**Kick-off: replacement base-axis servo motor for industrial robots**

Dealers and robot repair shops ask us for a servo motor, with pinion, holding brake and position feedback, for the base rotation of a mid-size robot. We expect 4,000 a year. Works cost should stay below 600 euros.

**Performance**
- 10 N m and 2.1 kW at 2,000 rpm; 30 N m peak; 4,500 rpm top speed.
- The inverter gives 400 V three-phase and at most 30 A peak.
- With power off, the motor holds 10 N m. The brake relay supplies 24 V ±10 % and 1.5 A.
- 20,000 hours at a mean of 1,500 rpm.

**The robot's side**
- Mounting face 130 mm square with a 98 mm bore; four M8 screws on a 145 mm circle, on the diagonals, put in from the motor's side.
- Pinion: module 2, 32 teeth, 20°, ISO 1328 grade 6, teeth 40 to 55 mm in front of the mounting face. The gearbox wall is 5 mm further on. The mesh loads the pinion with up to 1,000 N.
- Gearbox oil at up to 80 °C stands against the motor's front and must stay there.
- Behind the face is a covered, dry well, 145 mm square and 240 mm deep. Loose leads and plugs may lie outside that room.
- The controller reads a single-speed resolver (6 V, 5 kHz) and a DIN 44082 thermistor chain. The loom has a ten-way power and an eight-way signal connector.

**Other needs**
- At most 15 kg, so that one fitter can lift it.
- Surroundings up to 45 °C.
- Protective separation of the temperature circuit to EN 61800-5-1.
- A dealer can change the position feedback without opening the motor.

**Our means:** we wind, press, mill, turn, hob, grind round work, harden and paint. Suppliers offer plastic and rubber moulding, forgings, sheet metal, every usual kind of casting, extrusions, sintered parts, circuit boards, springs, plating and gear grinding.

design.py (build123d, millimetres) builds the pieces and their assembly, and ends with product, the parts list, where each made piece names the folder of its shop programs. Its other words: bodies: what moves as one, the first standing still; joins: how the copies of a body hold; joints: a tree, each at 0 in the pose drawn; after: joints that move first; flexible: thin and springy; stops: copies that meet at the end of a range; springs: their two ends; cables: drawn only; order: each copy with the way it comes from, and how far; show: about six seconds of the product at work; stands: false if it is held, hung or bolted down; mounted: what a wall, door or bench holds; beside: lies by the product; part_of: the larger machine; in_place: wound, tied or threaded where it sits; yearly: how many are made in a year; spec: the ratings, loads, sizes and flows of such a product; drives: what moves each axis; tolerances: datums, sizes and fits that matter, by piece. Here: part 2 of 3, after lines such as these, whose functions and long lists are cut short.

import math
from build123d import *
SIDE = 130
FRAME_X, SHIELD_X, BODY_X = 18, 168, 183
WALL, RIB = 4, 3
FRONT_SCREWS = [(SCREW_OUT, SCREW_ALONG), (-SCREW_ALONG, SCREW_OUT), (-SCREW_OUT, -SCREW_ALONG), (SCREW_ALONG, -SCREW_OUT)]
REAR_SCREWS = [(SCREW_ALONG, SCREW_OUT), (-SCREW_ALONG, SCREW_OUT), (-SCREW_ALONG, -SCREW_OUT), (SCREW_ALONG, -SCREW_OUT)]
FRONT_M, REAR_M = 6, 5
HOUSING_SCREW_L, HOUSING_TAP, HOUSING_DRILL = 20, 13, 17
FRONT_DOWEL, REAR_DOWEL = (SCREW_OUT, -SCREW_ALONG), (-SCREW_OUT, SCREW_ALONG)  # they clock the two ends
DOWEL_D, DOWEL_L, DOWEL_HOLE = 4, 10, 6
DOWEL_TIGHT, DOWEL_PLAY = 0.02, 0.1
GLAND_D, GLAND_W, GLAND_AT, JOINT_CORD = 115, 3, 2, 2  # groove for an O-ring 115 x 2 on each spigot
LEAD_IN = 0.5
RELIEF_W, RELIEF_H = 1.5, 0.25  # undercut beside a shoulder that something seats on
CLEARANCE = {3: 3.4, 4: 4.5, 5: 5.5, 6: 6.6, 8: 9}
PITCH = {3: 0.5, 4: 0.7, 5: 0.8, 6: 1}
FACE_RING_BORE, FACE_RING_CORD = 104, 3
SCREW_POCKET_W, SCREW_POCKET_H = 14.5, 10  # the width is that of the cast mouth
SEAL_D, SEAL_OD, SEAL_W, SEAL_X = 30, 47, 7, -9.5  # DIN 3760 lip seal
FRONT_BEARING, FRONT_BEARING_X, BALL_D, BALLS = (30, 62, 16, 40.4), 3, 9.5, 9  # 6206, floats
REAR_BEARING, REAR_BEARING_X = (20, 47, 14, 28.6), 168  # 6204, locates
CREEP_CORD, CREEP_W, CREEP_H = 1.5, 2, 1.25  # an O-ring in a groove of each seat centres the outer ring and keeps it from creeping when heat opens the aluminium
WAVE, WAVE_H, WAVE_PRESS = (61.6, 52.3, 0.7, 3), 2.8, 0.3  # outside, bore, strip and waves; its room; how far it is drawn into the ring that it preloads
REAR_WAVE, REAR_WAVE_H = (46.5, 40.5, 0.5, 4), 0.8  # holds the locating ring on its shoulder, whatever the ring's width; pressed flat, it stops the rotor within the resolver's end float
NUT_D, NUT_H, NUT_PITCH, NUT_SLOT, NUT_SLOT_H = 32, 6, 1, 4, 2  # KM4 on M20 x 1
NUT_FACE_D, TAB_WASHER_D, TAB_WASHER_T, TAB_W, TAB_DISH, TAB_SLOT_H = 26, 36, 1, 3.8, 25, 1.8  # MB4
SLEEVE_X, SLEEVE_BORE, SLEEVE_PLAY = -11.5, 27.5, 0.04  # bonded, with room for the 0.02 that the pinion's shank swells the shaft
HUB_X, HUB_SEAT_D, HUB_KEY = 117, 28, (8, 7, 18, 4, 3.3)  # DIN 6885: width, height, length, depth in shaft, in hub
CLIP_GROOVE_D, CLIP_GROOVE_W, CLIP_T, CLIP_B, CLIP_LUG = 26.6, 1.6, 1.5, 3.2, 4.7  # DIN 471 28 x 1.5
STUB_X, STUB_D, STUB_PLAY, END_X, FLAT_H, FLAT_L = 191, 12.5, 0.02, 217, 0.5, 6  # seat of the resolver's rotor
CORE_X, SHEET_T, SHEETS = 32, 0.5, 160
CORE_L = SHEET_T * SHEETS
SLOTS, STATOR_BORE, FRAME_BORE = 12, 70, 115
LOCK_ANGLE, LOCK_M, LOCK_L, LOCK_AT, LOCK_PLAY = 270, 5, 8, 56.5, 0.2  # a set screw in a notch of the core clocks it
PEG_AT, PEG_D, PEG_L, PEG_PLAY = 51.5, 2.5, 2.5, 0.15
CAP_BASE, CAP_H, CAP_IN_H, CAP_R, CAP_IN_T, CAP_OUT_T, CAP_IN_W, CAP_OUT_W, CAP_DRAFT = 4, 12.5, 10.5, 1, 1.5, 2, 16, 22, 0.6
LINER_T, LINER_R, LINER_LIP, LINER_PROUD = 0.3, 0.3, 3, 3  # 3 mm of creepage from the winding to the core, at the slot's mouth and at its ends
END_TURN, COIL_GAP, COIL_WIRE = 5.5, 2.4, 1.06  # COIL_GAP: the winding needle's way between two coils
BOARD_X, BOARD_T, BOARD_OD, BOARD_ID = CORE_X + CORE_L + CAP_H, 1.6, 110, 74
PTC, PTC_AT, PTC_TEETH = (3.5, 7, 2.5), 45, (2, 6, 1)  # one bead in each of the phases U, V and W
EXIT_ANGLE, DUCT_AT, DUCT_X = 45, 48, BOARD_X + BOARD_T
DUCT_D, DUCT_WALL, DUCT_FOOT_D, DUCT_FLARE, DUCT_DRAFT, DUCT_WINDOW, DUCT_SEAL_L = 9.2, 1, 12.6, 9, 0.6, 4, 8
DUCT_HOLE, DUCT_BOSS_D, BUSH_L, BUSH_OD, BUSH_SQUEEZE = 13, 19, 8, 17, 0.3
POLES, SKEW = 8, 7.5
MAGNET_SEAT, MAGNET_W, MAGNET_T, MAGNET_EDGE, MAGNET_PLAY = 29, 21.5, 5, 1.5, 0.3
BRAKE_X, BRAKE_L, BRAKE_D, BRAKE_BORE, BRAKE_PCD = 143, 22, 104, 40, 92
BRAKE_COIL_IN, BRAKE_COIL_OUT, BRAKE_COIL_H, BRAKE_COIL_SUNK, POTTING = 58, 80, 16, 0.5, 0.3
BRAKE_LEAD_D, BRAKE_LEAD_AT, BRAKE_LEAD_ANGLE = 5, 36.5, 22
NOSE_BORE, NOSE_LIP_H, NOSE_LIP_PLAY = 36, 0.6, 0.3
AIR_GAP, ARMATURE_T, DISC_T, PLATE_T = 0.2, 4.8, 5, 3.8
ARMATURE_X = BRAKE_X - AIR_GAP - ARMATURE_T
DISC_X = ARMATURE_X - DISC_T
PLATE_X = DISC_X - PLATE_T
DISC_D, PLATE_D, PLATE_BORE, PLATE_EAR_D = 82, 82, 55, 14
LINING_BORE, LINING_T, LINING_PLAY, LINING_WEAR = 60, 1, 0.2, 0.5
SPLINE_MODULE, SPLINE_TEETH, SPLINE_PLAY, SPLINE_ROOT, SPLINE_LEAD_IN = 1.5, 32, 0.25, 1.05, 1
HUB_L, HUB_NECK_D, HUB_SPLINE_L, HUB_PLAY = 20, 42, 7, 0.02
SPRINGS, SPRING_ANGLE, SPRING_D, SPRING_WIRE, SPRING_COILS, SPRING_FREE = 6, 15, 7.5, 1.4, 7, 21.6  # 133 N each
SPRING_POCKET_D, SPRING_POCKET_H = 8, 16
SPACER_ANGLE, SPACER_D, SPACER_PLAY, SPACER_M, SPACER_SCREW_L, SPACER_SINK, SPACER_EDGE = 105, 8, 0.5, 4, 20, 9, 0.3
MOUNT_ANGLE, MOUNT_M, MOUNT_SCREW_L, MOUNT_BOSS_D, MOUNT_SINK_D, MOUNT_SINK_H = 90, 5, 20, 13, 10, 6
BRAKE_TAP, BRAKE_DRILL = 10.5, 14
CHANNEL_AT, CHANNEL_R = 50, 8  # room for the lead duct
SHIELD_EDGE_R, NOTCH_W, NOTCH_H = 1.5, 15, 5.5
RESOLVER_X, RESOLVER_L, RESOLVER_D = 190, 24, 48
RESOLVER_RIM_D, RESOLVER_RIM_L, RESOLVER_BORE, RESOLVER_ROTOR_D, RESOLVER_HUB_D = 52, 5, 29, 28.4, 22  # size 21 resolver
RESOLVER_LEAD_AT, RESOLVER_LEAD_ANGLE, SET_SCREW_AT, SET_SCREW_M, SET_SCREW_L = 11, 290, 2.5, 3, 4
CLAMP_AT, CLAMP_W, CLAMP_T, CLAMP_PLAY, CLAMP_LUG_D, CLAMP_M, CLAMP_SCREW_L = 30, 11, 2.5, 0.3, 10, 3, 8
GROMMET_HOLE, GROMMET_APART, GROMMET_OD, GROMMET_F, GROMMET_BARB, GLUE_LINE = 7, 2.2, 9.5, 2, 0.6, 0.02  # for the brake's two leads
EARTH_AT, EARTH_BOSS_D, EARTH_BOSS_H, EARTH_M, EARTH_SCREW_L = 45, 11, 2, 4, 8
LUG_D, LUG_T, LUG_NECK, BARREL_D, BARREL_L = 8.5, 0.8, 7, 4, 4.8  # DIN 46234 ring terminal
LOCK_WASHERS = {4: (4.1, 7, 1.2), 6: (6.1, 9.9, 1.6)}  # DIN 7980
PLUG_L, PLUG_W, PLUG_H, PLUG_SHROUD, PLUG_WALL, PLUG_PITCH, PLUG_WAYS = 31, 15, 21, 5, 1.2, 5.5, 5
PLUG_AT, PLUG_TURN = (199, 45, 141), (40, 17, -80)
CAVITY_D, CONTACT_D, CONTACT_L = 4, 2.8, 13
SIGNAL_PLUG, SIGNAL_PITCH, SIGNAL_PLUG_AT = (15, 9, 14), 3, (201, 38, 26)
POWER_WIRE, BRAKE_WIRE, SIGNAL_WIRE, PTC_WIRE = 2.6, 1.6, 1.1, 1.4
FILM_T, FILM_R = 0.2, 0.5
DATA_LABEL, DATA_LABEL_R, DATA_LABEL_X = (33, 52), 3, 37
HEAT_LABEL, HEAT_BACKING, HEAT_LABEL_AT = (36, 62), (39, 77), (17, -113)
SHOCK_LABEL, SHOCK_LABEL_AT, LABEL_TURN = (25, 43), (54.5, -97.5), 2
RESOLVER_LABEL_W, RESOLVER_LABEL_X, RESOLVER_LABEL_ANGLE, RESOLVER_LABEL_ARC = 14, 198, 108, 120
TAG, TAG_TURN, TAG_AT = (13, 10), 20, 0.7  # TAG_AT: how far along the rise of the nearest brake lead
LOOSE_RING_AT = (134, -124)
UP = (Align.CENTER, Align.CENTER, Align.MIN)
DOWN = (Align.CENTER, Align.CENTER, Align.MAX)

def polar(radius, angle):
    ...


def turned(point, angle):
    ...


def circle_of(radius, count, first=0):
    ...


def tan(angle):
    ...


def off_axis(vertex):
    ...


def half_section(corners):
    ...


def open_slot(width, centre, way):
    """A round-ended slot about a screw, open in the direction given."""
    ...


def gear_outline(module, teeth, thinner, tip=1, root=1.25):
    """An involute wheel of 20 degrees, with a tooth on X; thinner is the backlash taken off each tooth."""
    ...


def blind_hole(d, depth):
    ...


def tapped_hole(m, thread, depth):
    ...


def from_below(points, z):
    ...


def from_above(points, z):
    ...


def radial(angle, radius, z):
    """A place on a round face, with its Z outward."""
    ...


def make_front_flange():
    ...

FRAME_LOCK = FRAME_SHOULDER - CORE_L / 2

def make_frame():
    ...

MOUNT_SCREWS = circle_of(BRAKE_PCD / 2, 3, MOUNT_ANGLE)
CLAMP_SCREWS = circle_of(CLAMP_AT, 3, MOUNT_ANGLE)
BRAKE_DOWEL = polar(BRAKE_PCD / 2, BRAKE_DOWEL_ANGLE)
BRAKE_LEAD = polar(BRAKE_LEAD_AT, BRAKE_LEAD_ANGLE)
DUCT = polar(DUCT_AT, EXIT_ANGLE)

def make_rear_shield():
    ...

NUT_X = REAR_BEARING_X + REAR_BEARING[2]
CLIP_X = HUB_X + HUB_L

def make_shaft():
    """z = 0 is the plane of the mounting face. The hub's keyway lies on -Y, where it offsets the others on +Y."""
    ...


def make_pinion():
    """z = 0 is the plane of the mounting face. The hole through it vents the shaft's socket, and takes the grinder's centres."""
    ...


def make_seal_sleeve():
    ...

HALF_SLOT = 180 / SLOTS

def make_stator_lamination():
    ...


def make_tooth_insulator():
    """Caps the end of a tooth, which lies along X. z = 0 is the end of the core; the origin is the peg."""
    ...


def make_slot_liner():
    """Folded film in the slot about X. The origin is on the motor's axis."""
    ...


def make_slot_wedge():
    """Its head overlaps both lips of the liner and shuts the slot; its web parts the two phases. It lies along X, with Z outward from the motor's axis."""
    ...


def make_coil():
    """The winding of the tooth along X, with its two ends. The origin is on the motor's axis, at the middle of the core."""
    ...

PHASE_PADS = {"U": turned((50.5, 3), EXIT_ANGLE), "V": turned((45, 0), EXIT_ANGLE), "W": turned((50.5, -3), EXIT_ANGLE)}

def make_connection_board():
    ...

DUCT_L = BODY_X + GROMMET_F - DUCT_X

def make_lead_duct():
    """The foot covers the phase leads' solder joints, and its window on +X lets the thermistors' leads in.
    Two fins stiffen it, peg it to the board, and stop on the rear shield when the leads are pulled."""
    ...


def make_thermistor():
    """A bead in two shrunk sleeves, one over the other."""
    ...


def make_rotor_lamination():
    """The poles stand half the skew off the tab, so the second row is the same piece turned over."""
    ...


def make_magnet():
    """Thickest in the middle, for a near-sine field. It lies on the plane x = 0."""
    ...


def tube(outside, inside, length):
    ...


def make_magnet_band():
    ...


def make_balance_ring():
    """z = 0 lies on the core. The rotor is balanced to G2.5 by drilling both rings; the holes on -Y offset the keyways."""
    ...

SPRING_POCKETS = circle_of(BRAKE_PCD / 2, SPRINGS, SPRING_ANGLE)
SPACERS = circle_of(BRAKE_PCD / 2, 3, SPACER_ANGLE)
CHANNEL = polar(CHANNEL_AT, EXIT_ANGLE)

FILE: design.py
def brake_body_corners():
    """z = 0 is the pole face. The nose is a pilot in the rear shield's bore; the wave washer sits on it, round its lip."""
    nose, lip, end, step = REAR_BEARING[1] - 0.02, REAR_WAVE[1] - NOSE_LIP_PLAY, REAR_BEARING_X - REAR_WAVE_H - BRAKE_X, BRAKE_L - 3
    outside = [(BRAKE_D, 0, LEAD_IN), (BRAKE_D, BRAKE_L, LEAD_IN), (nose, BRAKE_L), (nose, end, 0.3), (lip, end), (lip, end + NOSE_LIP_H, 0.2)]
    return [(BRAKE_BORE, 0, LEAD_IN), *outside, (NOSE_BORE, end + NOSE_LIP_H), (NOSE_BORE, step), (BRAKE_BORE, step)]


def make_brake_body():
    with BuildPart() as body:
        revolve(half_section(brake_body_corners()), Axis.Z)
        add(tube(BRAKE_COIL_OUT, BRAKE_COIL_IN, BRAKE_COIL_H), mode=Mode.SUBTRACT)
        with Locations(SPRING_POCKETS):
            Cylinder(SPRING_POCKET_D / 2, SPRING_POCKET_H, align=UP, mode=Mode.SUBTRACT)
        with Locations(BRAKE_LEAD):
            Cylinder(BRAKE_LEAD_D / 2, BRAKE_L, align=UP, mode=Mode.SUBTRACT)
        extrude(open_slot(2 * CHANNEL_R, CHANNEL, EXIT_ANGLE), BRAKE_L, mode=Mode.SUBTRACT)
        with Locations(from_below(SPACERS, 0)):
            add(tapped_hole(SPACER_M, BRAKE_TAP, BRAKE_DRILL), mode=Mode.SUBTRACT)
        with Locations(from_above(MOUNT_SCREWS, BRAKE_L)):
            add(tapped_hole(MOUNT_M, BRAKE_TAP, BRAKE_DRILL), mode=Mode.SUBTRACT)
        with Locations(from_above([BRAKE_DOWEL], BRAKE_L)):
            add(blind_hole(DOWEL_D - DOWEL_TIGHT, DOWEL_HOLE), mode=Mode.SUBTRACT)
    return body.part


def make_brake_coil():
    return tube(BRAKE_COIL_OUT - 2 * POTTING, BRAKE_COIL_IN + 2 * POTTING, BRAKE_COIL_H - BRAKE_COIL_SUNK)


def make_armature():
    """Its three notches slide on the spacers, which take the braking torque."""
    with BuildPart() as armature:
        with BuildSketch():
            Circle(BRAKE_D / 2)
            Circle(BRAKE_BORE / 2, mode=Mode.SUBTRACT)
            for k, at in enumerate(SPACERS):
                add(open_slot(SPACER_D + SPACER_PLAY, at, SPACER_ANGLE + 120 * k), mode=Mode.SUBTRACT)
            add(open_slot(2 * CHANNEL_R, CHANNEL, EXIT_ANGLE), mode=Mode.SUBTRACT)
        extrude(amount=ARMATURE_T)
    return armature.part


def make_counter_plate():
    with BuildPart() as plate:
        with BuildSketch() as outline:
            Circle(PLATE_D / 2)
            with Locations(SPACERS):
                Circle(PLATE_EAR_D / 2)
            fillet(outline.vertices().filter_by(lambda v: off_axis(v) == PLATE_D / 2 and v.Y), 5)
            Circle(PLATE_BORE / 2, mode=Mode.SUBTRACT)
        extrude(amount=PLATE_T)
        with Locations(from_below(SPACERS, 0)):
            CounterSinkHole(CLEARANCE[SPACER_M] / 2, SPACER_SINK / 2, counter_sink_angle=90)
    return plate.part


def disc_spline():
    return gear_outline(SPLINE_MODULE, SPLINE_TEETH, 0, 1.2, SPLINE_ROOT)


def disc_corners():
    """One side of the friction disc's blank, from its bore to its rim; z = 0 is its middle. The step centres the lining."""
    bore, pilot, hub, web = SPLINE_MODULE * (SPLINE_TEETH - 2 * SPLINE_ROOT) - 0.2, LINING_BORE - LINING_PLAY, DISC_T / 2 - LINING_WEAR, DISC_T / 2 - LINING_T
    return [(bore, hub, SPLINE_LEAD_IN), (pilot, hub), (pilot, web), (DISC_D, web)]


def make_friction_disc():
    with BuildPart() as disc:
        revolve(half_section(disc_corners() + [(d, -z, *edge) for d, z, *edge in disc_corners()[::-1]]), Axis.Z)
        extrude(disc_spline(), DISC_T, both=True, mode=Mode.SUBTRACT)
    return disc.part


def make_brake_lining():
    return tube(DISC_D, LINING_BORE, LINING_T)


def hub_corners():
    tip, step = SPLINE_MODULE * (SPLINE_TEETH + 2), HUB_L - HUB_SPLINE_L
    return [(HUB_SEAT_D, 0, LEAD_IN), (HUB_NECK_D, 0, LEAD_IN), (HUB_NECK_D, step), (tip, step), (tip, HUB_L, LEAD_IN), (HUB_SEAT_D, HUB_L, LEAD_IN)]


def make_brake_hub():
    with BuildPart() as hub:
        extrude(gear_outline(SPLINE_MODULE, SPLINE_TEETH, SPLINE_PLAY), HUB_L, dir=(0, 0, 1))
        blank = [(d + 0.02 * (d > HUB_NECK_D), *rest) for d, *rest in hub_corners()]
        revolve(half_section(blank), Axis.Z, mode=Mode.INTERSECT)
        Box(HUB_SEAT_D / 2 + HUB_KEY[4], HUB_KEY[0], HUB_L, align=(Align.MIN, Align.CENTER, Align.MIN), mode=Mode.SUBTRACT)
    return hub.part


def make_brake_spacer():
    """Its length sets the air gap."""
    with BuildPart() as spacer:
        add(tube(SPACER_D, CLEARANCE[SPACER_M], BRAKE_X - DISC_X))
        chamfer(spacer.edges().filter_by(GeomType.CIRCLE).group_by(SortBy.RADIUS)[-1], SPACER_EDGE)
    return spacer.part


def make_brake_spring():
    return tube(SPRING_D, SPRING_D - 2 * SPRING_WIRE, SPRING_POCKET_H + AIR_GAP)


# ---------------------------------------------------------------- resolver


def make_resolver_stator():
    with BuildPart() as stator:
        case = [(RESOLVER_RIM_D, 0, LEAD_IN), (RESOLVER_RIM_D, RESOLVER_RIM_L), (RESOLVER_D, RESOLVER_RIM_L), (RESOLVER_D, RESOLVER_L, LEAD_IN)]
        shield = [(RESOLVER_D - 4, RESOLVER_L), (RESOLVER_D - 4, RESOLVER_L - 1), (RESOLVER_BORE, RESOLVER_L - 1), (RESOLVER_BORE, 0)]
        revolve(half_section(case + shield), Axis.Z)
    return stator.part


SET_SCREW_ANGLES = (90, 180)


def make_resolver_rotor():
    length, stack = END_X - STUB_X, END_X - STUB_X - 2 * SET_SCREW_AT
    with BuildPart() as rotor:
        revolve(half_section([(STUB_D, 0, LEAD_IN), (RESOLVER_ROTOR_D, 0, LEAD_IN), (RESOLVER_ROTOR_D, stack, LEAD_IN), (RESOLVER_HUB_D, stack), (RESOLVER_HUB_D, length, LEAD_IN), (STUB_D, length)]), Axis.Z)
        with Locations([radial(angle, 0, length - SET_SCREW_AT) for angle in SET_SCREW_ANGLES]):
            Cylinder(SET_SCREW_M / 2, RESOLVER_HUB_D, align=UP, mode=Mode.SUBTRACT)
    return rotor.part


def make_resolver_clamp():
    """The origin is its screw. The hollow edge follows the resolver's case, so the clamp can't turn."""
    with BuildPart() as clamp:
        with BuildSketch() as outline:
            Circle(CLAMP_W / 2)
            Rectangle(CLAMP_W, CLAMP_W, align=(Align.MAX, Align.CENTER))
            with Locations((-CLAMP_AT, 0)):
                Circle(RESOLVER_D / 2 + CLAMP_PLAY, mode=Mode.SUBTRACT)
            fillet(outline.vertices().group_by(Axis.X)[0], CLAMP_T / 2)
            Circle(CLEARANCE[CLAMP_M] / 2, mode=Mode.SUBTRACT)
        extrude(amount=CLAMP_T)
    return clamp.part


def make_resolver_label():
    r = RESOLVER_D / 2
    with BuildPart() as label:
        revolve(half_section([(2 * r, 0), (2 * (r + FILM_T), 0), (2 * (r + FILM_T), RESOLVER_LABEL_W), (2 * r, RESOLVER_LABEL_W)]), Axis.Z, RESOLVER_LABEL_ARC)
    return label.part


# ---------------------------------------------------------------- standard parts


def front_bearing_rings():
    """Inner ring with the balls, and outer ring with its two seals."""
    bore, outside, width, shoulder = FRONT_BEARING
    land, pitch = outside - (shoulder - bore) * 0.8, (bore + outside) / 4
    with BuildPart() as inner:
        revolve(half_section([(bore, 0, 0.6), (shoulder, 0), (shoulder, width), (bore, width, 0.6)]), Axis.Z)
        with Locations(from_above(circle_of(pitch, BALLS, 90), width / 2)):
            Sphere(BALL_D / 2)
    with BuildPart() as outer:
        seal = lambda face, way: [(land, face), (land, face + way * 0.6), (shoulder + 0.1, face + way * 0.6), (shoulder + 0.1, face + way * 1.8), (land, face + way * 1.8)]
        revolve(half_section([(outside, 0, 0.6), (outside, width, 0.6), *seal(width, -1), *seal(0, 1)[::-1]]), Axis.Z)
        with Locations((0, 0, width / 2)):
            Torus(pitch, BALL_D / 2 + 0.02, mode=Mode.SUBTRACT)
    return inner.part, outer.part


def rear_bearing_rings():
    """Inner ring, and outer ring with its balls and seals as one."""
    bore, outside, width, shoulder = REAR_BEARING
    land = outside - (shoulder - bore) * 0.8
    with BuildPart() as inner:
        revolve(half_section([(bore, 0, 0.6), (shoulder, 0), (shoulder, width), (bore, width, 0.6)]), Axis.Z)
    with BuildPart() as outer:
        seal = lambda face, way: [(land, face), (land, face + way * 0.3), (shoulder + 0.1, face + way * 0.3)]
        revolve(half_section([(outside, 0, 0.6), (outside, width, 0.6), *seal(width, -1), *seal(0, 1)[::-1]]), Axis.Z)
    return inner.part, outer.part


def make_lip_seal():
    """z = 0 is the face toward the oil, with the rings of its steel case."""
    case = [(SEAL_OD, 0, 0.4), (SEAL_OD, SEAL_W, 0.6), (SEAL_D + 3, SEAL_W), (SEAL_D + 2.9, SEAL_W - 2), (SEAL_D, 3), (SEAL_D + 3, 1), (SEAL_D + 5, 1), (SEAL_D + 5, SEAL_W - 2)]
    cup = [(SEAL_D + 6, SEAL_W - 2), (SEAL_D + 6, 0.4), (SEAL_OD - 5.5, 0.4), (SEAL_OD - 5, 1.2), (SEAL_OD - 3.5, 1.2), (SEAL_OD - 3, 0)]
    with BuildPart() as seal:
        revolve(half_section(case + cup), Axis.Z)
    return seal.part


def make_wave_washer(size, room):
    outside, bore, thick, waves = size
    wave = (room + WAVE_PRESS - thick) / 2
    rim = lambda d: Edge.make_spline([(*polar(d / 2, a), wave + wave * math.cos(math.radians(waves * a))) for a in range(0, 360, 10)], periodic=True)
    with BuildPart() as washer:
        extrude(Face.make_surface_from_curves(rim(bore), rim(outside)), amount=thick, dir=(0, 0, 1))
    return washer.part


def make_bearing_nut():
    with BuildPart() as nut:
        revolve(half_section([(REAR_BEARING[0], 0), (NUT_FACE_D, 0), (NUT_D, 1.7), (NUT_D, NUT_H, 0.4), (REAR_BEARING[0], NUT_H)]), Axis.Z)
        with PolarLocations(NUT_D / 2, 4):
            Box(2 * NUT_SLOT_H, NUT_SLOT, NUT_H, align=UP, mode=Mode.SUBTRACT)
    return nut.part


def make_tab_washer():
    """The inner tab lies in the shaft's slot; one outer tab is bent into a slot of the nut."""
    bore, foot = REAR_BEARING[0] + 0.2, NUT_D / 2 - NUT_SLOT_H
    rise = lambda d: (d - NUT_FACE_D) / 2 * tan(TAB_DISH)
    underside = [(0, 0), (NUT_FACE_D, 0), (TAB_WASHER_D, rise(TAB_WASHER_D))]
    with BuildPart() as washer:
        with BuildSketch():
            Circle(foot)
            for k in range(1, 11):
                with Locations(Rot(0, 0, 360 / 11 * k)):
                    Rectangle(TAB_WASHER_D / 2, TAB_W, align=(Align.MIN, Align.CENTER))
            Rectangle(foot + 0.1 + TAB_WASHER_T, TAB_W, align=(Align.MIN, Align.CENTER))
            Circle(bore / 2, mode=Mode.SUBTRACT)
            with Locations((0, bore / 2)):
                Rectangle(TAB_W, 2 * (TAB_SLOT_H - 0.2))
        extrude(amount=NUT_H)
        revolve(half_section(underside + [(d, z + TAB_WASHER_T) for d, z in underside[::-1]]), Axis.Z, mode=Mode.INTERSECT)
        with Locations((foot + 0.1, 0, TAB_WASHER_T)):
            Box(TAB_WASHER_T, TAB_W, 4, align=(Align.MIN, Align.CENTER, Align.MIN))
    return washer.part


def make_circlip():
    inner = CLIP_GROOVE_D / 2
    with BuildPart() as ring:
        with BuildSketch():
            with Locations((0, 0.2 * CLIP_B)):
                Circle(inner + 0.8 * CLIP_B)
            Rectangle(13, inner + CLIP_LUG, align=(Align.CENTER, Align.MAX))
            Circle(inner + CLIP_LUG, mode=Mode.INTERSECT)
            Circle(inner, mode=Mode.SUBTRACT)
            Rectangle(4.5, 2 * inner, align=(Align.CENTER, Align.MAX), mode=Mode.SUBTRACT)
            with Locations(polar(inner + CLIP_LUG - 2, -74), polar(inner + CLIP_LUG - 2, -106)):
                Circle(1, mode=Mode.SUBTRACT)
        extrude(amount=CLIP_T)
    return ring.part


def make_hub_key():
    with BuildPart() as key:
        with BuildSketch():
            SlotOverall(HUB_KEY[2], HUB_KEY[0])
        extrude(amount=HUB_KEY[1])
        chamfer(key.faces().filter_by(Axis.Z).edges(), 0.3)
    return key.part


def make_o_ring(bore, cord):
    with BuildPart() as ring:
        Torus((bore + cord) / 2, cord / 2)
    return ring.part


def hex_socket(across):
    with BuildSketch() as socket:
        RegularPolygon(across / 2, 6, major_radius=False)
    return socket.sketch


def make_cap_screw(m, length):
    head, key = {3: (5.5, 2.5), 4: (7, 3), 5: (8.5, 4), 6: (10, 5)}[m]
    with BuildPart() as screw:
        revolve(half_section([(0, -length), (m, -length, 0.1 * m), (m, 0), (head, 0), (head, m, 0.09 * m), (0, m)]), Axis.Z)
        extrude(Pos(0, 0, m) * hex_socket(key), -0.55 * m, mode=Mode.SUBTRACT)
    return screw.part


def make_countersunk_screw(m, length):
    with BuildPart() as screw:
        revolve(half_section([(0, -length), (m, -length, 0.1 * m), (m, -0.62 * m), (2.24 * m, 0), (0, 0)]), Axis.Z)
        extrude(hex_socket(2.5), -0.44 * m, mode=Mode.SUBTRACT)
    return screw.part


def make_set_screw(m, length):
    with BuildPart() as screw:
        revolve(half_section([(0, -length), (m, -length, 0.12 * m), (m, 0), (0, 0)]), Axis.Z)
        extrude(hex_socket(m / 2), -0.39 * length, mode=Mode.SUBTRACT)
    return screw.part


def make_lock_washer(m):
    bore, outside, thick = LOCK_WASHERS[m]
    with BuildPart() as washer:
        add(tube(outside, bore, thick))
        Box(outside, 0.5, thick, align=(Align.MIN, Align.CENTER, Align.MIN), mode=Mode.SUBTRACT)
    return washer.part


def make_dowel():
    with BuildPart() as dowel:
        revolve(half_section([(0, 0), (DOWEL_D, 0, 0.4), (DOWEL_D, DOWEL_L, 0.4), (0, DOWEL_L)]), Axis.Z)
    return dowel.part


def make_grommet():
    """It grips the brake's two leads. z = 0 is the wall's inner face, so a pull on them seats the head. The cone leads it through the hole, and springs out behind."""
    head = [(0, GROMMET_F), (GROMMET_OD, GROMMET_F, 0.6), (GROMMET_OD, 0), (GROMMET_HOLE, 0)]
    cone = [(GROMMET_HOLE, -WALL), (GROMMET_HOLE + 2 * GROMMET_BARB, -WALL), (GROMMET_HOLE - 1, -WALL - GROMMET_F), (0, -WALL - GROMMET_F)]
    with BuildPart() as grommet:
        revolve(half_section(head + cone), Axis.Z)
        with GridLocations(0, GROMMET_APART, 1, 2):
            Hole(BRAKE_WIRE / 2)
    return grommet.part


def make_duct_bush():
    """Pushed into the bare shield from outside; the duct's nose enters it later, and squeezes it. z = 0 is the shield's back."""
    bore, seat = DUCT_D - BUSH_SQUEEZE / 2, DUCT_HOLE + BUSH_SQUEEZE
    with BuildPart() as bush:
        revolve(half_section([(bore, -BUSH_L, LEAD_IN), (seat, -BUSH_L, 0.8), (seat, 0), (BUSH_OD, 0), (BUSH_OD, GROMMET_F, 0.8), (bore, GROMMET_F)]), Axis.Z)
    return bush.part


def make_ring_terminal():
    with BuildPart() as terminal:
        with BuildSketch():
            Circle(LUG_D / 2)
            Rectangle(LUG_NECK + 0.6, 0.85 * BARREL_D, align=(Align.MIN, Align.CENTER))
            Circle(EARTH_M / 2 + 0.15, mode=Mode.SUBTRACT)
        extrude(amount=LUG_T)
        with BuildSketch(Plane.YZ.offset(LUG_NECK)):
            with Locations((0, BARREL_D / 2)):
                Circle(BARREL_D / 2)
                Circle(POWER_WIRE / 2, mode=Mode.SUBTRACT)
        extrude(amount=BARREL_L)
    return terminal.part


# ---------------------------------------------------------------- plugs and labels


def cavity(column, row):
    return (column - (PLUG_WAYS - 1) / 2) * PLUG_PITCH, (row - 0.5) * PLUG_PITCH


def make_power_plug():
    """The leads enter at z = 0; the mouth, with its keying slots and latch loops, opens toward +Z."""
    mouth = PLUG_H - PLUG_SHROUD
    with BuildPart() as plug:
        with BuildSketch():
            RectangleRounded(PLUG_L, PLUG_W, 0.8)
        extrude(amount=PLUG_H)
        with Locations((0, 0, mouth)):
            Box(PLUG_L - 2 * PLUG_WALL, PLUG_W - 2 * PLUG_WALL, PLUG_SHROUD, align=UP, mode=Mode.SUBTRACT)
            Box(PLUG_L, PLUG_W / 2, PLUG_SHROUD, align=UP, mode=Mode.SUBTRACT)
        with Locations((-PLUG_PITCH, -PLUG_W / 2, PLUG_H), (PLUG_PITCH / 2, -PLUG_W / 2, PLUG_H), (0, PLUG_W / 2, PLUG_H)):
            Box(3, 4, 5, align=DOWN, mode=Mode.SUBTRACT)
        with Locations((-PLUG_L / 2, 0, 0), (PLUG_L / 2, 0, 0)):
            Box(4, PLUG_W, 5, align=UP)
        with Locations((-PLUG_L / 2, 0, mouth - 6), (PLUG_L / 2, 0, mouth - 6)):
            Box(6, PLUG_W / 2 + 2 * PLUG_WALL, 8, align=UP)
        with Locations((-PLUG_L / 2 - 0.9, 0, mouth - 6), (PLUG_L / 2 + 0.9, 0, mouth - 6)):
            Box(1.8, PLUG_W / 2, 8, align=UP, mode=Mode.SUBTRACT)
        with GridLocations(PLUG_PITCH, PLUG_PITCH, PLUG_WAYS, 2):
            Cylinder(CAVITY_D / 2, PLUG_H, align=UP, mode=Mode.SUBTRACT)
    return plug.part


def make_plug_contact():
    with BuildPart() as contact:
        revolve(half_section([(0, 4), (POWER_WIRE, 4), (POWER_WIRE, 0), (CAVITY_D, 0), (CAVITY_D, 6), (CONTACT_D, 7), (CONTACT_D, CONTACT_L), (2, CONTACT_L), (2, 8), (0, 8)]), Axis.Z)
    return contact.part


def make_signal_plug():
    """The leads enter at z = 0."""
    length, width, height = SIGNAL_PLUG
    with BuildPart() as plug:
        with BuildSketch():
            RectangleRounded(length, width, 0.6)
        extrude(amount=height)
        with Locations((0, width / 2, height / 3)):
            Box(4, 4, height / 2, align=UP)  # latch, which also keys it
        with GridLocations(SIGNAL_PITCH, SIGNAL_PITCH, 4, 2):
            Box(2, 2, 3, align=UP, mode=Mode.SUBTRACT)
        with Locations((0, 0, height)):
            with GridLocations(SIGNAL_PITCH, SIGNAL_PITCH, 4, 2):
                Box(1.2, 1.2, 6, align=DOWN, mode=Mode.SUBTRACT)
    return plug.part


def film(size, radius):
    with BuildPart() as sheet:
        with BuildSketch():
            RectangleRounded(*size, radius)
        extrude(amount=FILM_T)
    return sheet.part


def make_data_label():
    return film(DATA_LABEL, DATA_LABEL_R)


def make_heat_label():
    return film(HEAT_LABEL, FILM_R)


def make_label_backing():
    return film(HEAT_BACKING, FILM_R)


def make_shock_label():
    return film(SHOCK_LABEL, FILM_R)


def make_lead_tag():
    """A flag whose strap is stuck round a lead along Z."""
    with BuildPart() as tag:
        add(tube(BRAKE_WIRE + 2 * FILM_T, BRAKE_WIRE, 5))
        with BuildSketch(Plane.XZ.offset(BRAKE_WIRE / 2)):
            with Locations((-3.5, 2.5)):
                RectangleRounded(*TAG, 0.5, rotation=-TAG_TURN)
        extrude(amount=2 * FILM_T)
    return tag.part


# ---------------------------------------------------------------- places


def at(station, point=(0, 0), turn=0):
    """A place on the motor's axis, or beside it."""
    return Plane((station, 0, SIDE / 2), (0, 1, 0), (1, 0, 0)).location * Pos(*point) * Rot(0, 0, turn)


def spot(station, point=(0, 0)):
    return [station, point[0], SIDE / 2 + point[1]]


OVER = Rot(0, 180, 0)
TOOTH_ANGLES = [360 / SLOTS * k for k in range(SLOTS)]
PLUG = Pos(*PLUG_AT) * Rot(*PLUG_TURN)
PLUG_WAYS_USED = {"U": (0, 0), "V": (2, 0), "W": (1, 1), "PE": (3, 1), "B+": (4, 1), "B-": (4, 0)}
SIGNAL = Pos(*SIGNAL_PLUG_AT) * Rot(-90, 0, 0)

# ---------------------------------------------------------------- leads


def lead(d, colour, corners):
    """An insulated wire along straight runs, bent round each corner at a little over three diameters."""
    points = [Vector(c) for c in corners]
    ways = [(b - a).normalized() for a, b in zip(points, points[1:])]
    through = [(points[0], ways[0])]
    for corner, before, after in zip(points[1:], ways, ways[1:]):
        reach = max(3.3 * d * tan(before.get_angle(after) / 2), d)
        through += [(corner - before * reach, before), (corner + after * reach, after)]
    through.append((points[-1], ways[-1]))
    return {"d": d, "finish": colour + " plastic", "through": [["housing", [round(v, 2) for v in p], [round(v, 3) for v in w]] for p, w in through]}


def into_power_plug(name):
    return [(PLUG * Pos(*cavity(*PLUG_WAYS_USED[name]), z)).position for z in (-8, 5.5)]


def into_signal_plug(column, row):
    return [(SIGNAL * Pos((column - 1.5) * SIGNAL_PITCH, (row - 0.5) * SIGNAL_PITCH, z)).position for z in (-6, 2.8)]


# Each lead's diameter and its place (outward, across) in the duct's foot. The bundle is twisted along the duct, so that the thermistors' leads leave at the bottom
BUNDLE = {"U": (POWER_WIRE, (0.6, 1.35)), "V": (POWER_WIRE, (-1.75, 0)), "W": (POWER_WIRE, (0.6, -1.35)), "T1": (PTC_WIRE, (2.6, -0.75)), "T2": (PTC_WIRE, (2.6, 0.75))}
TWIST, TWIST_STATIONS = -120, range(142, 175, 8)
BEND_X = {"U": 195, "V": 194, "W": 197, "B+": 199, "B-": 195, "T1": 205.5, "T2": 205.5}  # where each lead turns toward its plug
BRAKE_RISE = (28, 33)  # the brake's leads pass inside the others here
PTC_X = CORE_X + CORE_L + CAP_BASE + END_TURN
PTC_LEAD_X = PTC_X + PTC[2] / 2


def beside_duct(out, across):
    return turned((DUCT_AT + out, across), EXIT_ANGLE)


def way_out(name, twist=TWIST):
    return beside_duct(*turned(BUNDLE[name][1], twist))


def through_duct(name):
    steps = len(TWIST_STATIONS) - 1
    return [spot(x, way_out(name, TWIST * k / steps)) for k, x in enumerate(TWIST_STATIONS)] + [spot(BEND_X[name], way_out(name))]


def make_lead_seal():
    """Fills the duct's nose and grips the leads, so that no pull reaches their solder joints. z = 0 is the nose's end."""
    mouth = DUCT_D / 2 - DUCT_WALL - GLUE_LINE
    with BuildPart() as seal:
        Cone(mouth + DUCT_SEAL_L * tan(DUCT_DRAFT), mouth, DUCT_SEAL_L, align=DOWN)
        for d, place in BUNDLE.values():
            with Locations(turned(place, TWIST)):
                Hole(d / 2)
    return seal.part


def phase_lead(name, colour):
    return lead(POWER_WIRE, colour, [spot(DUCT_X, PHASE_PADS[name]), *through_duct(name), *into_power_plug(name)])


def brake_corners(name):
    way = turned((BRAKE_LEAD_AT, GROMMET_APART / 2 * (1 if name == "B-" else -1)), BRAKE_LEAD_ANGLE)
    return [spot(BRAKE_X + BRAKE_COIL_H, way), spot(BEND_X[name], way), spot(BEND_X[name], BRAKE_RISE), *into_power_plug(name)]


def tag_place():
    foot, head = Vector(brake_corners("B-")[2]), into_power_plug("B-")[0]
    return Plane(foot + (head - foot) * TAG_AT, (head - foot).cross(Vector(0, -1, 0)), head - foot).location


def earth_lead():
    x = BODY_X + EARTH_BOSS_H + BARREL_D / 2
    return lead(POWER_WIRE, "#7fae2a", [spot(x, (EARTH_AT, LUG_NECK + 1)), spot(x, (EARTH_AT, 19)), spot(x + 15, (EARTH_AT - 3, 36)), *into_power_plug("PE")])


def bead_end(tooth, way, beyond=0):
    return spot(PTC_LEAD_X, turned((PTC_AT, way * (PTC[1] / 2 + beyond)), 360 / SLOTS * tooth))


def thermistor_link(first, last):
    """From one bead over the end turns to the next."""
    corners = [spot(PTC_LEAD_X, polar(PTC_AT, 360 / SLOTS * k / 2)) for k in range(2 * first + 1, 2 * (first + (last - first) % SLOTS))]
    return lead(PTC_WIRE, "blue", [bead_end(first, 1), *corners, bead_end(last, -1)])


def thermistor_lead(row):
    """From a bead beside the duct round the board's notch, into the duct's window, and on to the signal plug."""
    name, tooth, way = (("T1", PTC_TEETH[-1], 1), ("T2", PTC_TEETH[0], -1))[row]
    (out, across), rim, (behind, end) = BUNDLE[name][1], BOARD_OD / 2 + 0.5 - DUCT_AT, into_signal_plug(3, 1 - row)
    inside = [bead_end(tooth, way), spot(PTC_LEAD_X, beside_duct(-1.6, across)), spot(PTC_LEAD_X, beside_duct(rim, across)), spot(DUCT_X + 3.6, beside_duct(rim, across))]
    return lead(PTC_WIRE, "blue", inside + [spot(DUCT_X + DUCT_FLARE - 1, beside_duct(out + 0.4, across)), *through_duct(name), (behind.X, behind.Y + 2 * (row - 1), behind.Z), end])


def resolver_lead(column, row, colour):
    behind, end = into_signal_plug(column, row)
    x, angle = RESOLVER_X + RESOLVER_LEAD_AT + 1.2 * (column - 1), RESOLVER_LEAD_ANGLE - 3 * row
    out = polar((behind.Z - SIDE / 2) / math.sin(math.radians(angle)), angle)
    return lead(SIGNAL_WIRE, colour, [spot(x, polar(RESOLVER_D / 2, angle)), spot(x, out), behind, end])


if __name__ == "__main__":
    stator_lamination, rotor_lamination = make_stator_lamination(), make_rotor_lamination()
    insulator, liner, coil, magnet = make_tooth_insulator(), make_slot_liner(), make_coil(), make_magnet()
    wedge, bead, balance_ring, lining = make_slot_wedge(), make_thermistor(), make_balance_ring(), make_brake_lining()
    front_inner, front_outer = front_bearing_rings()
    rear_inner, rear_outer = rear_bearing_rings()
    front_screw, rear_screw, lock_washer = make_cap_screw(FRONT_M, HOUSING_SCREW_L), make_cap_screw(REAR_M, HOUSING_SCREW_L), make_lock_washer(FRONT_M)
    joint_ring, dowel, contact = make_o_ring(GLAND_D, JOINT_CORD), make_dowel(), make_plug_contact()
    spring, spacer, spacer_screw = make_brake_spring(), make_brake_spacer(), make_countersunk_screw(SPACER_M, SPACER_SCREW_L)
    mount_screw, clamp, clamp_screw, set_screw = make_cap_screw(MOUNT_M, MOUNT_SCREW_L), make_resolver_clamp(), make_cap_screw(CLAMP_M, CLAMP_SCREW_L), make_set_screw(SET_SCREW_M, SET_SCREW_L)
    gland, rim_x, earth_x = GLAND_AT + GLAND_W / 2, RESOLVER_X + RESOLVER_RIM_L, BODY_X + EARTH_BOSS_H
    assembly = Compound(children=[
        at(0) * make_front_flange(),  # Front flange-1
        at(FRAME_X) * make_frame(),  # Frame-1
        at(SHIELD_X) * make_rear_shield(),  # Rear shield-1
        *[at(x) * joint_ring for x in (FRAME_X + gland, SHIELD_X - gland)],  # Joint O-ring
        *[at(x - DOWEL_L / 2, p) * dowel for x, p in ((FRAME_X, FRONT_DOWEL), (SHIELD_X, REAR_DOWEL))],  # Dowel
        at(BRAKE_X + BRAKE_L - DOWEL_L / 2, BRAKE_DOWEL) * dowel,  # Dowel-3
        *[at(SCREW_POCKET_H, p) * OVER * lock_washer for p in FRONT_SCREWS],  # Lock washer

        *[at(SCREW_POCKET_H - LOCK_WASHERS[FRONT_M][2], p) * OVER * front_screw for p in FRONT_SCREWS],  # Front screw
        *[at(BODY_X - NOTCH_H, p) * rear_screw for p in REAR_SCREWS],  # Rear screw
        *[at(CORE_X + SHEET_T * k) * stator_lamination for k in range(SHEETS)],  # Stator lamination
        at(FRAME_X) * radial(LOCK_ANGLE, LOCK_AT + LOCK_L, FRAME_LOCK) * make_set_screw(LOCK_M, LOCK_L),  # Stator screw-1
        *[at(CORE_X - LINER_PROUD, turn=a + HALF_SLOT) * liner for a in TOOTH_ANGLES],  # Slot liner
        *[at(CORE_X, polar(PEG_AT, a), a) * Rot(180, 0, 0) * insulator for a in TOOTH_ANGLES],  # Tooth insulator
        *[at(CORE_X + CORE_L, polar(PEG_AT, a), a) * insulator for a in TOOTH_ANGLES],  # Tooth insulator
        *[at(CORE_X + CORE_L / 2, turn=a) * coil for a in TOOTH_ANGLES],  # Coil
        *[at(CORE_X + CORE_L / 2, turn=a + HALF_SLOT) * Rot(0, 90, 0) * wedge for a in TOOTH_ANGLES],  # Slot wedge
        *[at(PTC_X, turn=TOOTH_ANGLES[k]) * Pos(PTC_AT, 0) * bead for k in PTC_TEETH],  # Thermistor
        at(BOARD_X) * make_connection_board(),  # Connection board-1
        at(DUCT_X, DUCT, EXIT_ANGLE) * make_lead_duct(),  # Lead duct-1
        at(0) * make_shaft(),  # Shaft-1
        at(0) * make_pinion(),  # Pinion-1
        at(SLEEVE_X) * make_seal_sleeve(),  # Seal sleeve-1
        at(SEAL_X) * make_lip_seal(),  # Lip seal-1
        at(FRONT_BEARING_X - WAVE_H) * make_wave_washer(WAVE, WAVE_H),  # Wave washer-1
        at(FRONT_BEARING_X + FRONT_BEARING[2] / 2) * make_o_ring(FRONT_BEARING[1], CREEP_CORD),  # Front bearing O-ring-1
        at(FRONT_BEARING_X) * front_inner,  # Front bearing inner-1
        at(FRONT_BEARING_X) * front_outer,  # Front bearing outer-1
        *[at(CORE_X + SHEET_T * k) * rotor_lamination for k in range(SHEETS // 2)],  # Rotor lamination
        *[at(CORE_X + SHEET_T * (k + 1)) * OVER * rotor_lamination for k in range(SHEETS // 2, SHEETS)],  # Rotor lamination
        *[at(CORE_X + row * CORE_L / 2, turn=360 / POLES * k + SKEW * (0.5 - row)) * Pos(MAGNET_SEAT, 0) * magnet for row in (0, 1) for k in range(POLES)],  # Magnet
        at(CORE_X) * make_magnet_band(),  # Magnet band-1
        at(CORE_X) * OVER * balance_ring,  # Balance ring-1
        at(CORE_X + CORE_L) * balance_ring,  # Balance ring-2
        Pos(*spot(HUB_X + HUB_L / 2, (0, HUB_KEY[3] - HUB_SEAT_D / 2))) * OVER * make_hub_key(),  # Hub key-1
        at(HUB_X, turn=270) * make_brake_hub(),  # Brake hub-1
        at(CLIP_X, turn=180) * make_circlip(),  # Circlip-1
        at(BRAKE_X) * make_brake_body(),  # Brake body-1
        at(BRAKE_X + BRAKE_COIL_SUNK) * make_brake_coil(),  # Brake coil-1
        *[at(BRAKE_X - AIR_GAP, p) * spring for p in SPRING_POCKETS],  # Brake spring
        at(ARMATURE_X) * make_armature(),  # Armature-1
        at(DISC_X + DISC_T / 2) * make_friction_disc(),  # Friction disc-1
        *[at(x) * lining for x in (DISC_X, ARMATURE_X - LINING_T)],  # Brake lining
        at(PLATE_X) * make_counter_plate(),  # Counter plate-1
        *[at(DISC_X, p) * spacer for p in SPACERS],  # Brake spacer
        *[at(PLATE_X, p) * OVER * spacer_screw for p in SPACERS],  # Spacer screw
        *[at(BODY_X - MOUNT_SINK_H, p) * mount_screw for p in MOUNT_SCREWS],  # Brake screw
        at(REAR_BEARING_X - REAR_WAVE_H) * make_wave_washer(REAR_WAVE, REAR_WAVE_H),  # Rear wave washer-1
        at(REAR_BEARING_X + REAR_BEARING[2] / 2) * make_o_ring(REAR_BEARING[1], CREEP_CORD),  # Rear bearing O-ring-1
        at(REAR_BEARING_X) * rear_inner,  # Rear bearing inner-1
        at(REAR_BEARING_X) * rear_outer,  # Rear bearing outer-1
        at(NUT_X) * make_tab_washer(),  # Tab washer-1
        at(NUT_X + TAB_WASHER_T) * make_bearing_nut(),  # Bearing nut-1
        at(STUB_X) * make_resolver_rotor(),  # Resolver rotor-1
        *[at(END_X - SET_SCREW_AT) * radial(a, r + SET_SCREW_L, 0) * set_screw for a, r in zip(SET_SCREW_ANGLES, (STUB_D / 2 - FLAT_H, (STUB_D - STUB_PLAY) / 2))],  # Set screw
        at(RESOLVER_X) * make_resolver_stator(),  # Resolver stator-1
        at(RESOLVER_LABEL_X, turn=RESOLVER_LABEL_ANGLE) * make_resolver_label(),  # Resolver label-1
        *[at(rim_x, p, MOUNT_ANGLE + 120 * k) * clamp for k, p in enumerate(CLAMP_SCREWS)],  # Resolver clamp
        *[at(rim_x + CLAMP_T, p) * clamp_screw for p in CLAMP_SCREWS],  # Clamp screw
        at(BODY_X - WALL, BRAKE_LEAD, BRAKE_LEAD_ANGLE) * OVER * make_grommet(),  # Grommet-1
        at(BODY_X, DUCT) * make_duct_bush(),  # Duct bush-1
        at(DUCT_X + DUCT_L, DUCT, EXIT_ANGLE) * make_lead_seal(),  # Lead seal-1
        at(earth_x, (EARTH_AT, 0), 90) * make_ring_terminal(),  # Earth terminal-1
        at(earth_x + LUG_T, (EARTH_AT, 0)) * make_lock_washer(EARTH_M),  # Earth washer-1
        at(earth_x + LUG_T + LOCK_WASHERS[EARTH_M][2], (EARTH_AT, 0)) * make_cap_screw(EARTH_M, EARTH_SCREW_L),  # Earth screw-1
        PLUG * make_power_plug(),  # Power plug-1
        *[PLUG * Pos(*cavity(*way), 2) * contact for way in PLUG_WAYS_USED.values()],  # Plug contact
        SIGNAL * make_signal_plug(),  # Signal plug-1
        tag_place() * make_lead_tag(),  # Lead tag-1
        Pos(DATA_LABEL_X, 0, SIDE) * make_data_label(),  # Data label-1
        Pos(*HEAT_LABEL_AT) * Rot(0, 0, LABEL_TURN) * make_label_backing(),  # Label backing-1
        Pos(*HEAT_LABEL_AT, FILM_T) * Rot(0, 0, LABEL_TURN) * make_heat_label(),  # Heat label-1
        Pos(*SHOCK_LABEL_AT) * Rot(0, 0, LABEL_TURN) * make_shock_label(),  # Shock label-1
        Pos(*LOOSE_RING_AT, FACE_RING_CORD / 2) * make_o_ring(FACE_RING_BORE, FACE_RING_CORD),  # Flange O-ring-1
    ])


def copies(name, last, first=1):
    return [f"{name}-{k}" for k in range(first, last + 1)]


def from_front(*names, travel=30):
    return {"put": list(names), "from": [-1, 0, 0], "travel": travel}


def from_rear(*names, travel=30):
    return {"put": list(names), "from": [1, 0, 0], "travel": travel}


def from_side(name, angle, travel=20):
    return {"put": [name], "from": [0, *polar(1, angle)], "travel": travel}


def thread(male, d, start, end, pitch=None):
    return {"male": male, "d": d, "pitch": pitch or PITCH[d], "from": list(start), "to": list(end)}


ORANGE = "#ee7b16 paint"
STATOR_SHEETS, ROTOR_SHEETS = copies("Stator lamination", SHEETS), copies("Rotor lamination", SHEETS)
OVER_RELIEF = round(RELIEF_W / SHEET_T)  # sheets that lie over the undercut of the stator's seat
RESOLVER = "frameless brushless resolver, size 21, single speed, 6 V 5 kHz"
POWER_PLUG = "crimp plug, 10 ways, keyed, 600 V 25 A"
FRONT_BEARING_NAME = "deep-groove ball bearing 6206-2RS, 30 x 62 x 16"
REAR_BEARING_NAME = "deep-groove ball bearing 6204-2RS, 20 x 47 x 14"
AXIS = {"at": spot(0), "axis": [1, 0, 0]}

product = {
    "name": "Robot servo motor with pinion",
    "yearly": 4000,
    "part_of": "industrial robot, axis 1",
    "pieces": {
        # Both castings are heat-treated to T6 before they are machined
        "Front flange": {"folder": "front_flange", "material": "aluminium A356", "finish": ORANGE},
        "Frame": {"folder": "frame", "material": "aluminium 6063-T6", "finish": ORANGE},
        "Rear shield": {"folder": "rear_shield", "material": "aluminium A356", "finish": ORANGE},
        "Shaft": {"folder": "shaft", "material": "alloy steel 42CrMo4", "finish": "bright steel"},
        "Pinion": {"folder": "pinion", "material": "case-hardening steel 16MnCr5", "finish": "#6e6a60 steel"},
        "Seal sleeve": {"folder": "seal_sleeve", "material": "case-hardening steel 16MnCr5", "finish": "bright steel"},
        "Stator lamination": {"folder": "stator_lamination", "material": "electrical steel M400-50A", "finish": "steel"},
        "Rotor lamination": {"folder": "rotor_lamination", "material": "electrical steel M400-50A", "finish": "steel"},
        "Tooth insulator": {"folder": "tooth_insulator", "material": "PPS-GF40", "finish": "black plastic"},
        # The liner is class F (155 C) polyester laminate, DMD 100: PET film between two resin-filled PET fleeces, drawn as one layer
        "Slot liner": {"folder": "slot_liner", "material": "PET", "finish": "white plastic", "flexible": True},
        "Slot wedge": {"folder": "slot_wedge", "material": "PPS-GF40", "finish": "black plastic"},
        "Lead duct": {"folder": "lead_duct", "material": "PPS-GF40", "finish": "black plastic"},
        "Balance ring": {"folder": "balance_ring", "material": "brass C360", "finish": "brass"},
        # High-Tg laminate (170 C), 3 mm clear of the end turns
        "Connection board": {"folder": "connection_board", "material": "FR4", "finish": "green plastic"},
        "Brake body": {"folder": "brake_body", "material": "mild steel S235", "finish": "zinc steel"},
        "Armature": {"folder": "armature", "material": "mild steel S235", "finish": "steel"},
        "Counter plate": {"folder": "counter_plate", "material": "mild steel S235", "finish": "steel"},
        "Friction disc": {"folder": "friction_disc", "material": "aluminium 6061-T6", "finish": "anodised aluminium"},
        "Brake hub": {"folder": "brake_hub", "material": "steel C45", "finish": "blackened steel"},
        "Brake spacer": {"folder": "brake_spacer", "material": "stainless steel 303", "finish": "stainless steel"},
        "Brake spring": {"folder": "brake_spring", "material": "spring steel", "finish": "steel"},
        "Resolver clamp": {"folder": "resolver_clamp", "material": "structural steel S355", "finish": "zinc steel"},
        "Data label": {"folder": "data_label", "material": "PET", "finish": "white plastic"},
        "Heat label": {"folder": "heat_label", "material": "PET", "finish": "#d9d21a plastic"},
        "Shock label": {"folder": "shock_label", "material": "PET", "finish": "#e0dc10 plastic"},
        "Label backing": {"folder": "label_backing", "material": "PET", "finish": "white plastic"},
        "Coil": {"bought": f"enamelled copper winding wire {COIL_WIRE} mm, class H, 36 turns", "material": "copper", "finish": "copper", "grams": 63},
        "Brake coil": {"bought": "self-bonded copper brake coil 24 V 24 W, 810 turns of 0.4 mm in layers", "material": "copper", "finish": "copper", "grams": 200},
        "Brake lining": {"bought": f"dry friction lining ring {DISC_D} x {LINING_BORE} x {LINING_T}, resin-bonded aramid, friction 0.35 on steel, 250 C", "material": "friction lining", "finish": "#3a322c plastic", "grams": 4.5},
        # Sleeves and leads are insulated twice, for protective separation from the winding to EN 61800-5-1
        "Thermistor": {"bought": "PTC thermistor, bead of a DIN 44082 triplet, 145 C, reinforced insulation 4 kV", "material": "ceramic", "finish": "blue plastic", "grams": 0.3},
        "Magnet": {"bought": "sintered NdFeB magnet N38SH, 21.5 x 40 x 5, crowned", "material": "NdFeB", "finish": "nickel", "grams": 25},
        "Magnet band": {"bought": "glass-fibre banding tape with epoxy resin", "material": "glass fibre", "finish": "#d8d2a8 plastic", "grams": 13},
        "Front bearing inner": {"bought": FRONT_BEARING_NAME, "material": "bearing steel", "finish": "bright steel", "grams": 60},
        "Front bearing outer": {"bought": FRONT_BEARING_NAME, "material": "bearing steel", "finish": "bright steel", "grams": 140},
        "Rear bearing inner": {"bought": REAR_BEARING_NAME, "material": "bearing steel", "finish": "bright steel", "grams": 32},
        "Rear bearing outer": {"bought": REAR_BEARING_NAME, "material": "bearing steel", "finish": "bright steel", "grams": 74},
        "Lip seal": {"bought": "rotary shaft seal 30 x 47 x 7, type B, FKM in a steel case", "material": "rubber FKM", "finish": "bright steel", "grams": 18},
        "Wave washer": {"bought": "wave spring washer for bearing 6206, 61.6 x 52.3 x 0.7, 5 high when free, 120 N at 2.8", "material": "spring steel", "finish": "bright steel", "grams": 4.6, "flexible": True},
        "Rear wave washer": {"bought": "wave spring washer for bearing 6204, 46.5 x 40.5 x 0.5, four waves, 2 high when free, 130 N at 0.8", "material": "spring steel", "finish": "bright steel", "grams": 1.6, "flexible": True},
        "Bearing nut": {"bought": "slotted lock nut KM4, M20x1", "material": "steel", "finish": "blackened steel", "grams": 19, "threads": [thread(False, REAR_BEARING[0], (0, 0, 0), (0, 0, NUT_H), NUT_PITCH)]},
        "Tab washer": {"bought": "tab washer MB4", "material": "steel", "finish": "steel", "grams": 3.5},
        "Circlip": {"bought": "shaft circlip DIN 471 28 x 1.5, groove 26.6 x 1.6", "material": "spring steel", "finish": "blackened spring steel", "grams": 2.9, "flexible": True},
        "Hub key": {"bought": "parallel key DIN6885 A 8 x 7 x 18, steel C45", "material": "steel C45", "finish": "bright steel", "grams": 7.1},
        "Resolver stator": {"bought": RESOLVER, "material": "steel", "finish": "#8f918a steel", "grams": 155},
        "Resolver rotor": {"bought": RESOLVER, "material": "steel", "finish": "steel", "grams": 75,
                           "threads": [thread(False, SET_SCREW_M, *[(*polar(d / 2, a), END_X - STUB_X - SET_SCREW_AT) for d in (RESOLVER_HUB_D, STUB_D)]) for a in SET_SCREW_ANGLES]},
        "Resolver label": {"bought": "type label of the resolver, polyester", "material": "PET", "finish": "#1670c8 plastic", "grams": 0.2},
        "Power plug": {"bought": POWER_PLUG, "material": "PA66", "finish": "#e2d9a4 plastic", "grams": 9},
        "Plug contact": {"bought": POWER_PLUG, "material": "brass", "finish": "brass", "grams": 0.6},
        "Signal plug": {"bought": "crimp plug, 8 ways, keyed, with contacts, 50 V 3 A", "material": "PA66", "finish": "#e2d9a4 plastic", "grams": 3},
        "Lead tag": {"bought": "self-adhesive cable marker tag", "material": "PET", "finish": "white plastic", "grams": 0.1},
        "Grommet": {"bought": "push-in silicone grommet for two leads, with a lead-in cone, for a 7 mm hole in a 4 mm wall", "material": "silicone", "finish": "black rubber", "grams": 0.4},
        "Duct bush": {"bought": "silicone sealing bush with collar, 9 mm bore, for a 13 mm hole", "material": "silicone", "finish": "black rubber", "grams": 1},
        "Lead seal": {"bought": "two-part epoxy potting compound, class F", "material": "epoxy resin", "finish": "black plastic", "grams": 0.2},
        "Earth terminal": {"bought": "crimp ring terminal M4, bare, 1.5-2.5 mm2", "material": "copper, tinned", "finish": "tin", "grams": 0.7},
        "Earth washer": {"bought": "spring lock washer M4, DIN 7980, captive on its screw", "material": "spring steel", "finish": "zinc steel", "grams": 0.2},
        "Lock washer": {"bought": "spring lock washer M6, DIN 7980, captive on its screw", "material": "spring steel", "finish": ORANGE, "grams": 0.6},
        "Front screw": {"bought": f"ISO4762 M{FRONT_M}x{HOUSING_SCREW_L}", "material": "steel", "finish": ORANGE},
        # Every screw without a lock washer is set with thread locker, which also seals it
        "Rear screw": {"bought": f"ISO4762 M{REAR_M}x{HOUSING_SCREW_L}", "material": "steel", "finish": ORANGE},
        "Brake screw": {"bought": f"ISO4762 M{MOUNT_M}x{MOUNT_SCREW_L}"},
        "Spacer screw": {"bought": f"ISO10642 M{SPACER_M}x{SPACER_SCREW_L}"},
        "Clamp screw": {"bought": f"ISO4762 M{CLAMP_M}x{CLAMP_SCREW_L}"},
        "Earth screw": {"bought": f"ISO4762 M{EARTH_M}x{EARTH_SCREW_L}"},
        "Set screw": {"bought": f"ISO4026 M{SET_SCREW_M}x{SET_SCREW_L}"},
        "Stator screw": {"bought": f"ISO4026 M{LOCK_M}x{LOCK_L}"},
        "Dowel": {"bought": f"ISO2338 {DOWEL_D}x{DOWEL_L}"},
        "Joint O-ring": {"bought": f"ORING {GLAND_D}x{JOINT_CORD}"},
        "Front bearing O-ring": {"bought": f"ORING {FRONT_BEARING[1]}x{CREEP_CORD}", "material": "rubber FKM"},
        "Rear bearing O-ring": {"bought": f"ORING {REAR_BEARING[1]}x{CREEP_CORD}", "material": "rubber FKM"},
        "Flange O-ring": {"bought": f"ORING {FACE_RING_BORE}x{FACE_RING_CORD}"},
    },
    "bodies": {
        "housing": ["Front flange-1"],
        "rotor": ["Shaft-1", "Pinion-1", "Seal sleeve-1", "Front bearing inner-1", "Rear bearing inner-1", *ROTOR_SHEETS, *copies("Magnet", 2 * POLES), "Magnet band-1",
                  *copies("Balance ring", 2), "Hub key-1", "Brake hub-1", "Circlip-1", "Tab washer-1", "Bearing nut-1", "Resolver rotor-1", *copies("Set screw", 2)],
        "armature": ["Armature-1"],
        "disc": ["Friction disc-1", *copies("Brake lining", 2)],
    },
    "joins": [
        # Both cores are bonded by the varnish of their sheets
        *[[a, b, "glue"] for stack in (STATOR_SHEETS, ROTOR_SHEETS) for a, b in zip(stack, stack[1:])],
        *[[sheet, "Frame-1", "press"] for sheet in STATOR_SHEETS[:-OVER_RELIEF]],
        *[[sheet, "Shaft-1", "press"] for sheet in ROTOR_SHEETS],
        # The wound stator is dipped in varnish and baked, which bonds insulators, liners, wedges and coils
        *[[cap, STATOR_SHEETS[0 if k < SLOTS else -1], "glue"] for k, cap in enumerate(copies("Tooth insulator", 2 * SLOTS))],
        *[[f"Coil-{k % SLOTS + 1}", cap, "tie"] for k, cap in enumerate(copies("Tooth insulator", 2 * SLOTS))],
        *[[f"Slot liner-{k}", f"Coil-{k}", "glue"] for k in range(1, SLOTS + 1)],
        *[[f"Slot wedge-{k}", f"Slot liner-{k}", "glue"] for k in range(1, SLOTS + 1)],
        # The board sits on the posts of the rear caps and is bonded to them, so that its solder joints carry only current
        *[[name, "Connection board-1", "glue"] for name in (*copies("Tooth insulator", 2 * SLOTS, SLOTS + 1), "Lead duct-1")],
        *[[name, "Connection board-1", "solder"] for name in copies("Coil", SLOTS)],
        *[[f"Thermistor-{k + 1}", f"Coil-{tooth + 1}", "glue"] for k, tooth in enumerate(PTC_TEETH)],
        *[[name, ROTOR_SHEETS[SHEETS // 4 + k // POLES * SHEETS // 2], "glue"] for k, name in enumerate(copies("Magnet", 2 * POLES))],
        ["Magnet band-1", "Magnet-1", "tie"],
        *[[name, "Shaft-1", "press"] for name in ("Pinion-1", *copies("Balance ring", 2), "Front bearing inner-1", "Rear bearing inner-1")],
        # Retaining compound for 180 C holds the sleeve, and seals it against the oil
        ["Seal sleeve-1", "Shaft-1", "glue"],
        # The linings are hot-bonded, and then ground to the disc's thickness
        *[[name, "Friction disc-1", "glue"] for name in copies("Brake lining", 2)],
        ["Lip seal-1", "Front flange-1", "press"], ["Circlip-1", "Shaft-1", "snap"], ["Grommet-1", "Rear shield-1", "snap"],
        ["Lead seal-1", "Lead duct-1", "glue"], ["Duct bush-1", "Rear shield-1", "press"],
        ["Dowel-1", "Frame-1", "press"], ["Dowel-2", "Frame-1", "press"], ["Dowel-3", "Brake body-1", "press"],
        ["Brake coil-1", "Brake body-1", "glue"],
        ["Data label-1", "Frame-1", "glue"], ["Resolver label-1", "Resolver stator-1", "glue"], ["Heat label-1", "Label backing-1", "glue"],
    ],
    "joints": [
        {"name": "shaft", "type": "hinge", "on": "housing", "moves": "rotor", **AXIS, "after": {"brake": AIR_GAP}},
        {"name": "brake", "type": "slide", "on": "housing", "moves": "armature", "at": spot(ARMATURE_X), "axis": [1, 0, 0], "range": [0, AIR_GAP]},
        {"name": "disc float", "type": "slide", "on": "rotor", "moves": "disc", "at": spot(DISC_X), "axis": [1, 0, 0], "range": [0, AIR_GAP], "after": {"brake": AIR_GAP}},
    ],
    "stops": [
        {"joint": "brake", "at": 0, "between": ["Armature-1", "Brake lining-2"]},
        {"joint": "brake", "at": AIR_GAP, "between": ["Armature-1", "Brake body-1"]},
        {"joint": "disc float", "at": 0, "between": ["Brake lining-1", "Counter plate-1"]},
        {"joint": "disc float", "at": AIR_GAP, "between": ["Brake lining-2", "Armature-1"]},
    ],
    # The springs press with 800 N on two linings of radius 35.8, and hold 20 N m at a friction of 0.35, 16 at 0.28 and 12 at 0.21. The brake's joint is worked by its coil, which
    # pulls the armature off with 1200 N when hot; it is no axis, so only the springs are listed
    "springs": [{"copy": f"Brake spring-{k + 1}", "from": ["armature", spot(BRAKE_X - AIR_GAP, p)], "to": ["housing", spot(BRAKE_X + SPRING_POCKET_H, p)]} for k, p in enumerate(SPRING_POCKETS)],
    "drives": [
        # All 12 coils and 16 magnets drive; one of each is named
        {"joint": "shaft", "by": ["Coil-1", "Magnet-1"], "rated": 10, "peak": 30, "speed": 27000, "brake": True},
    ],
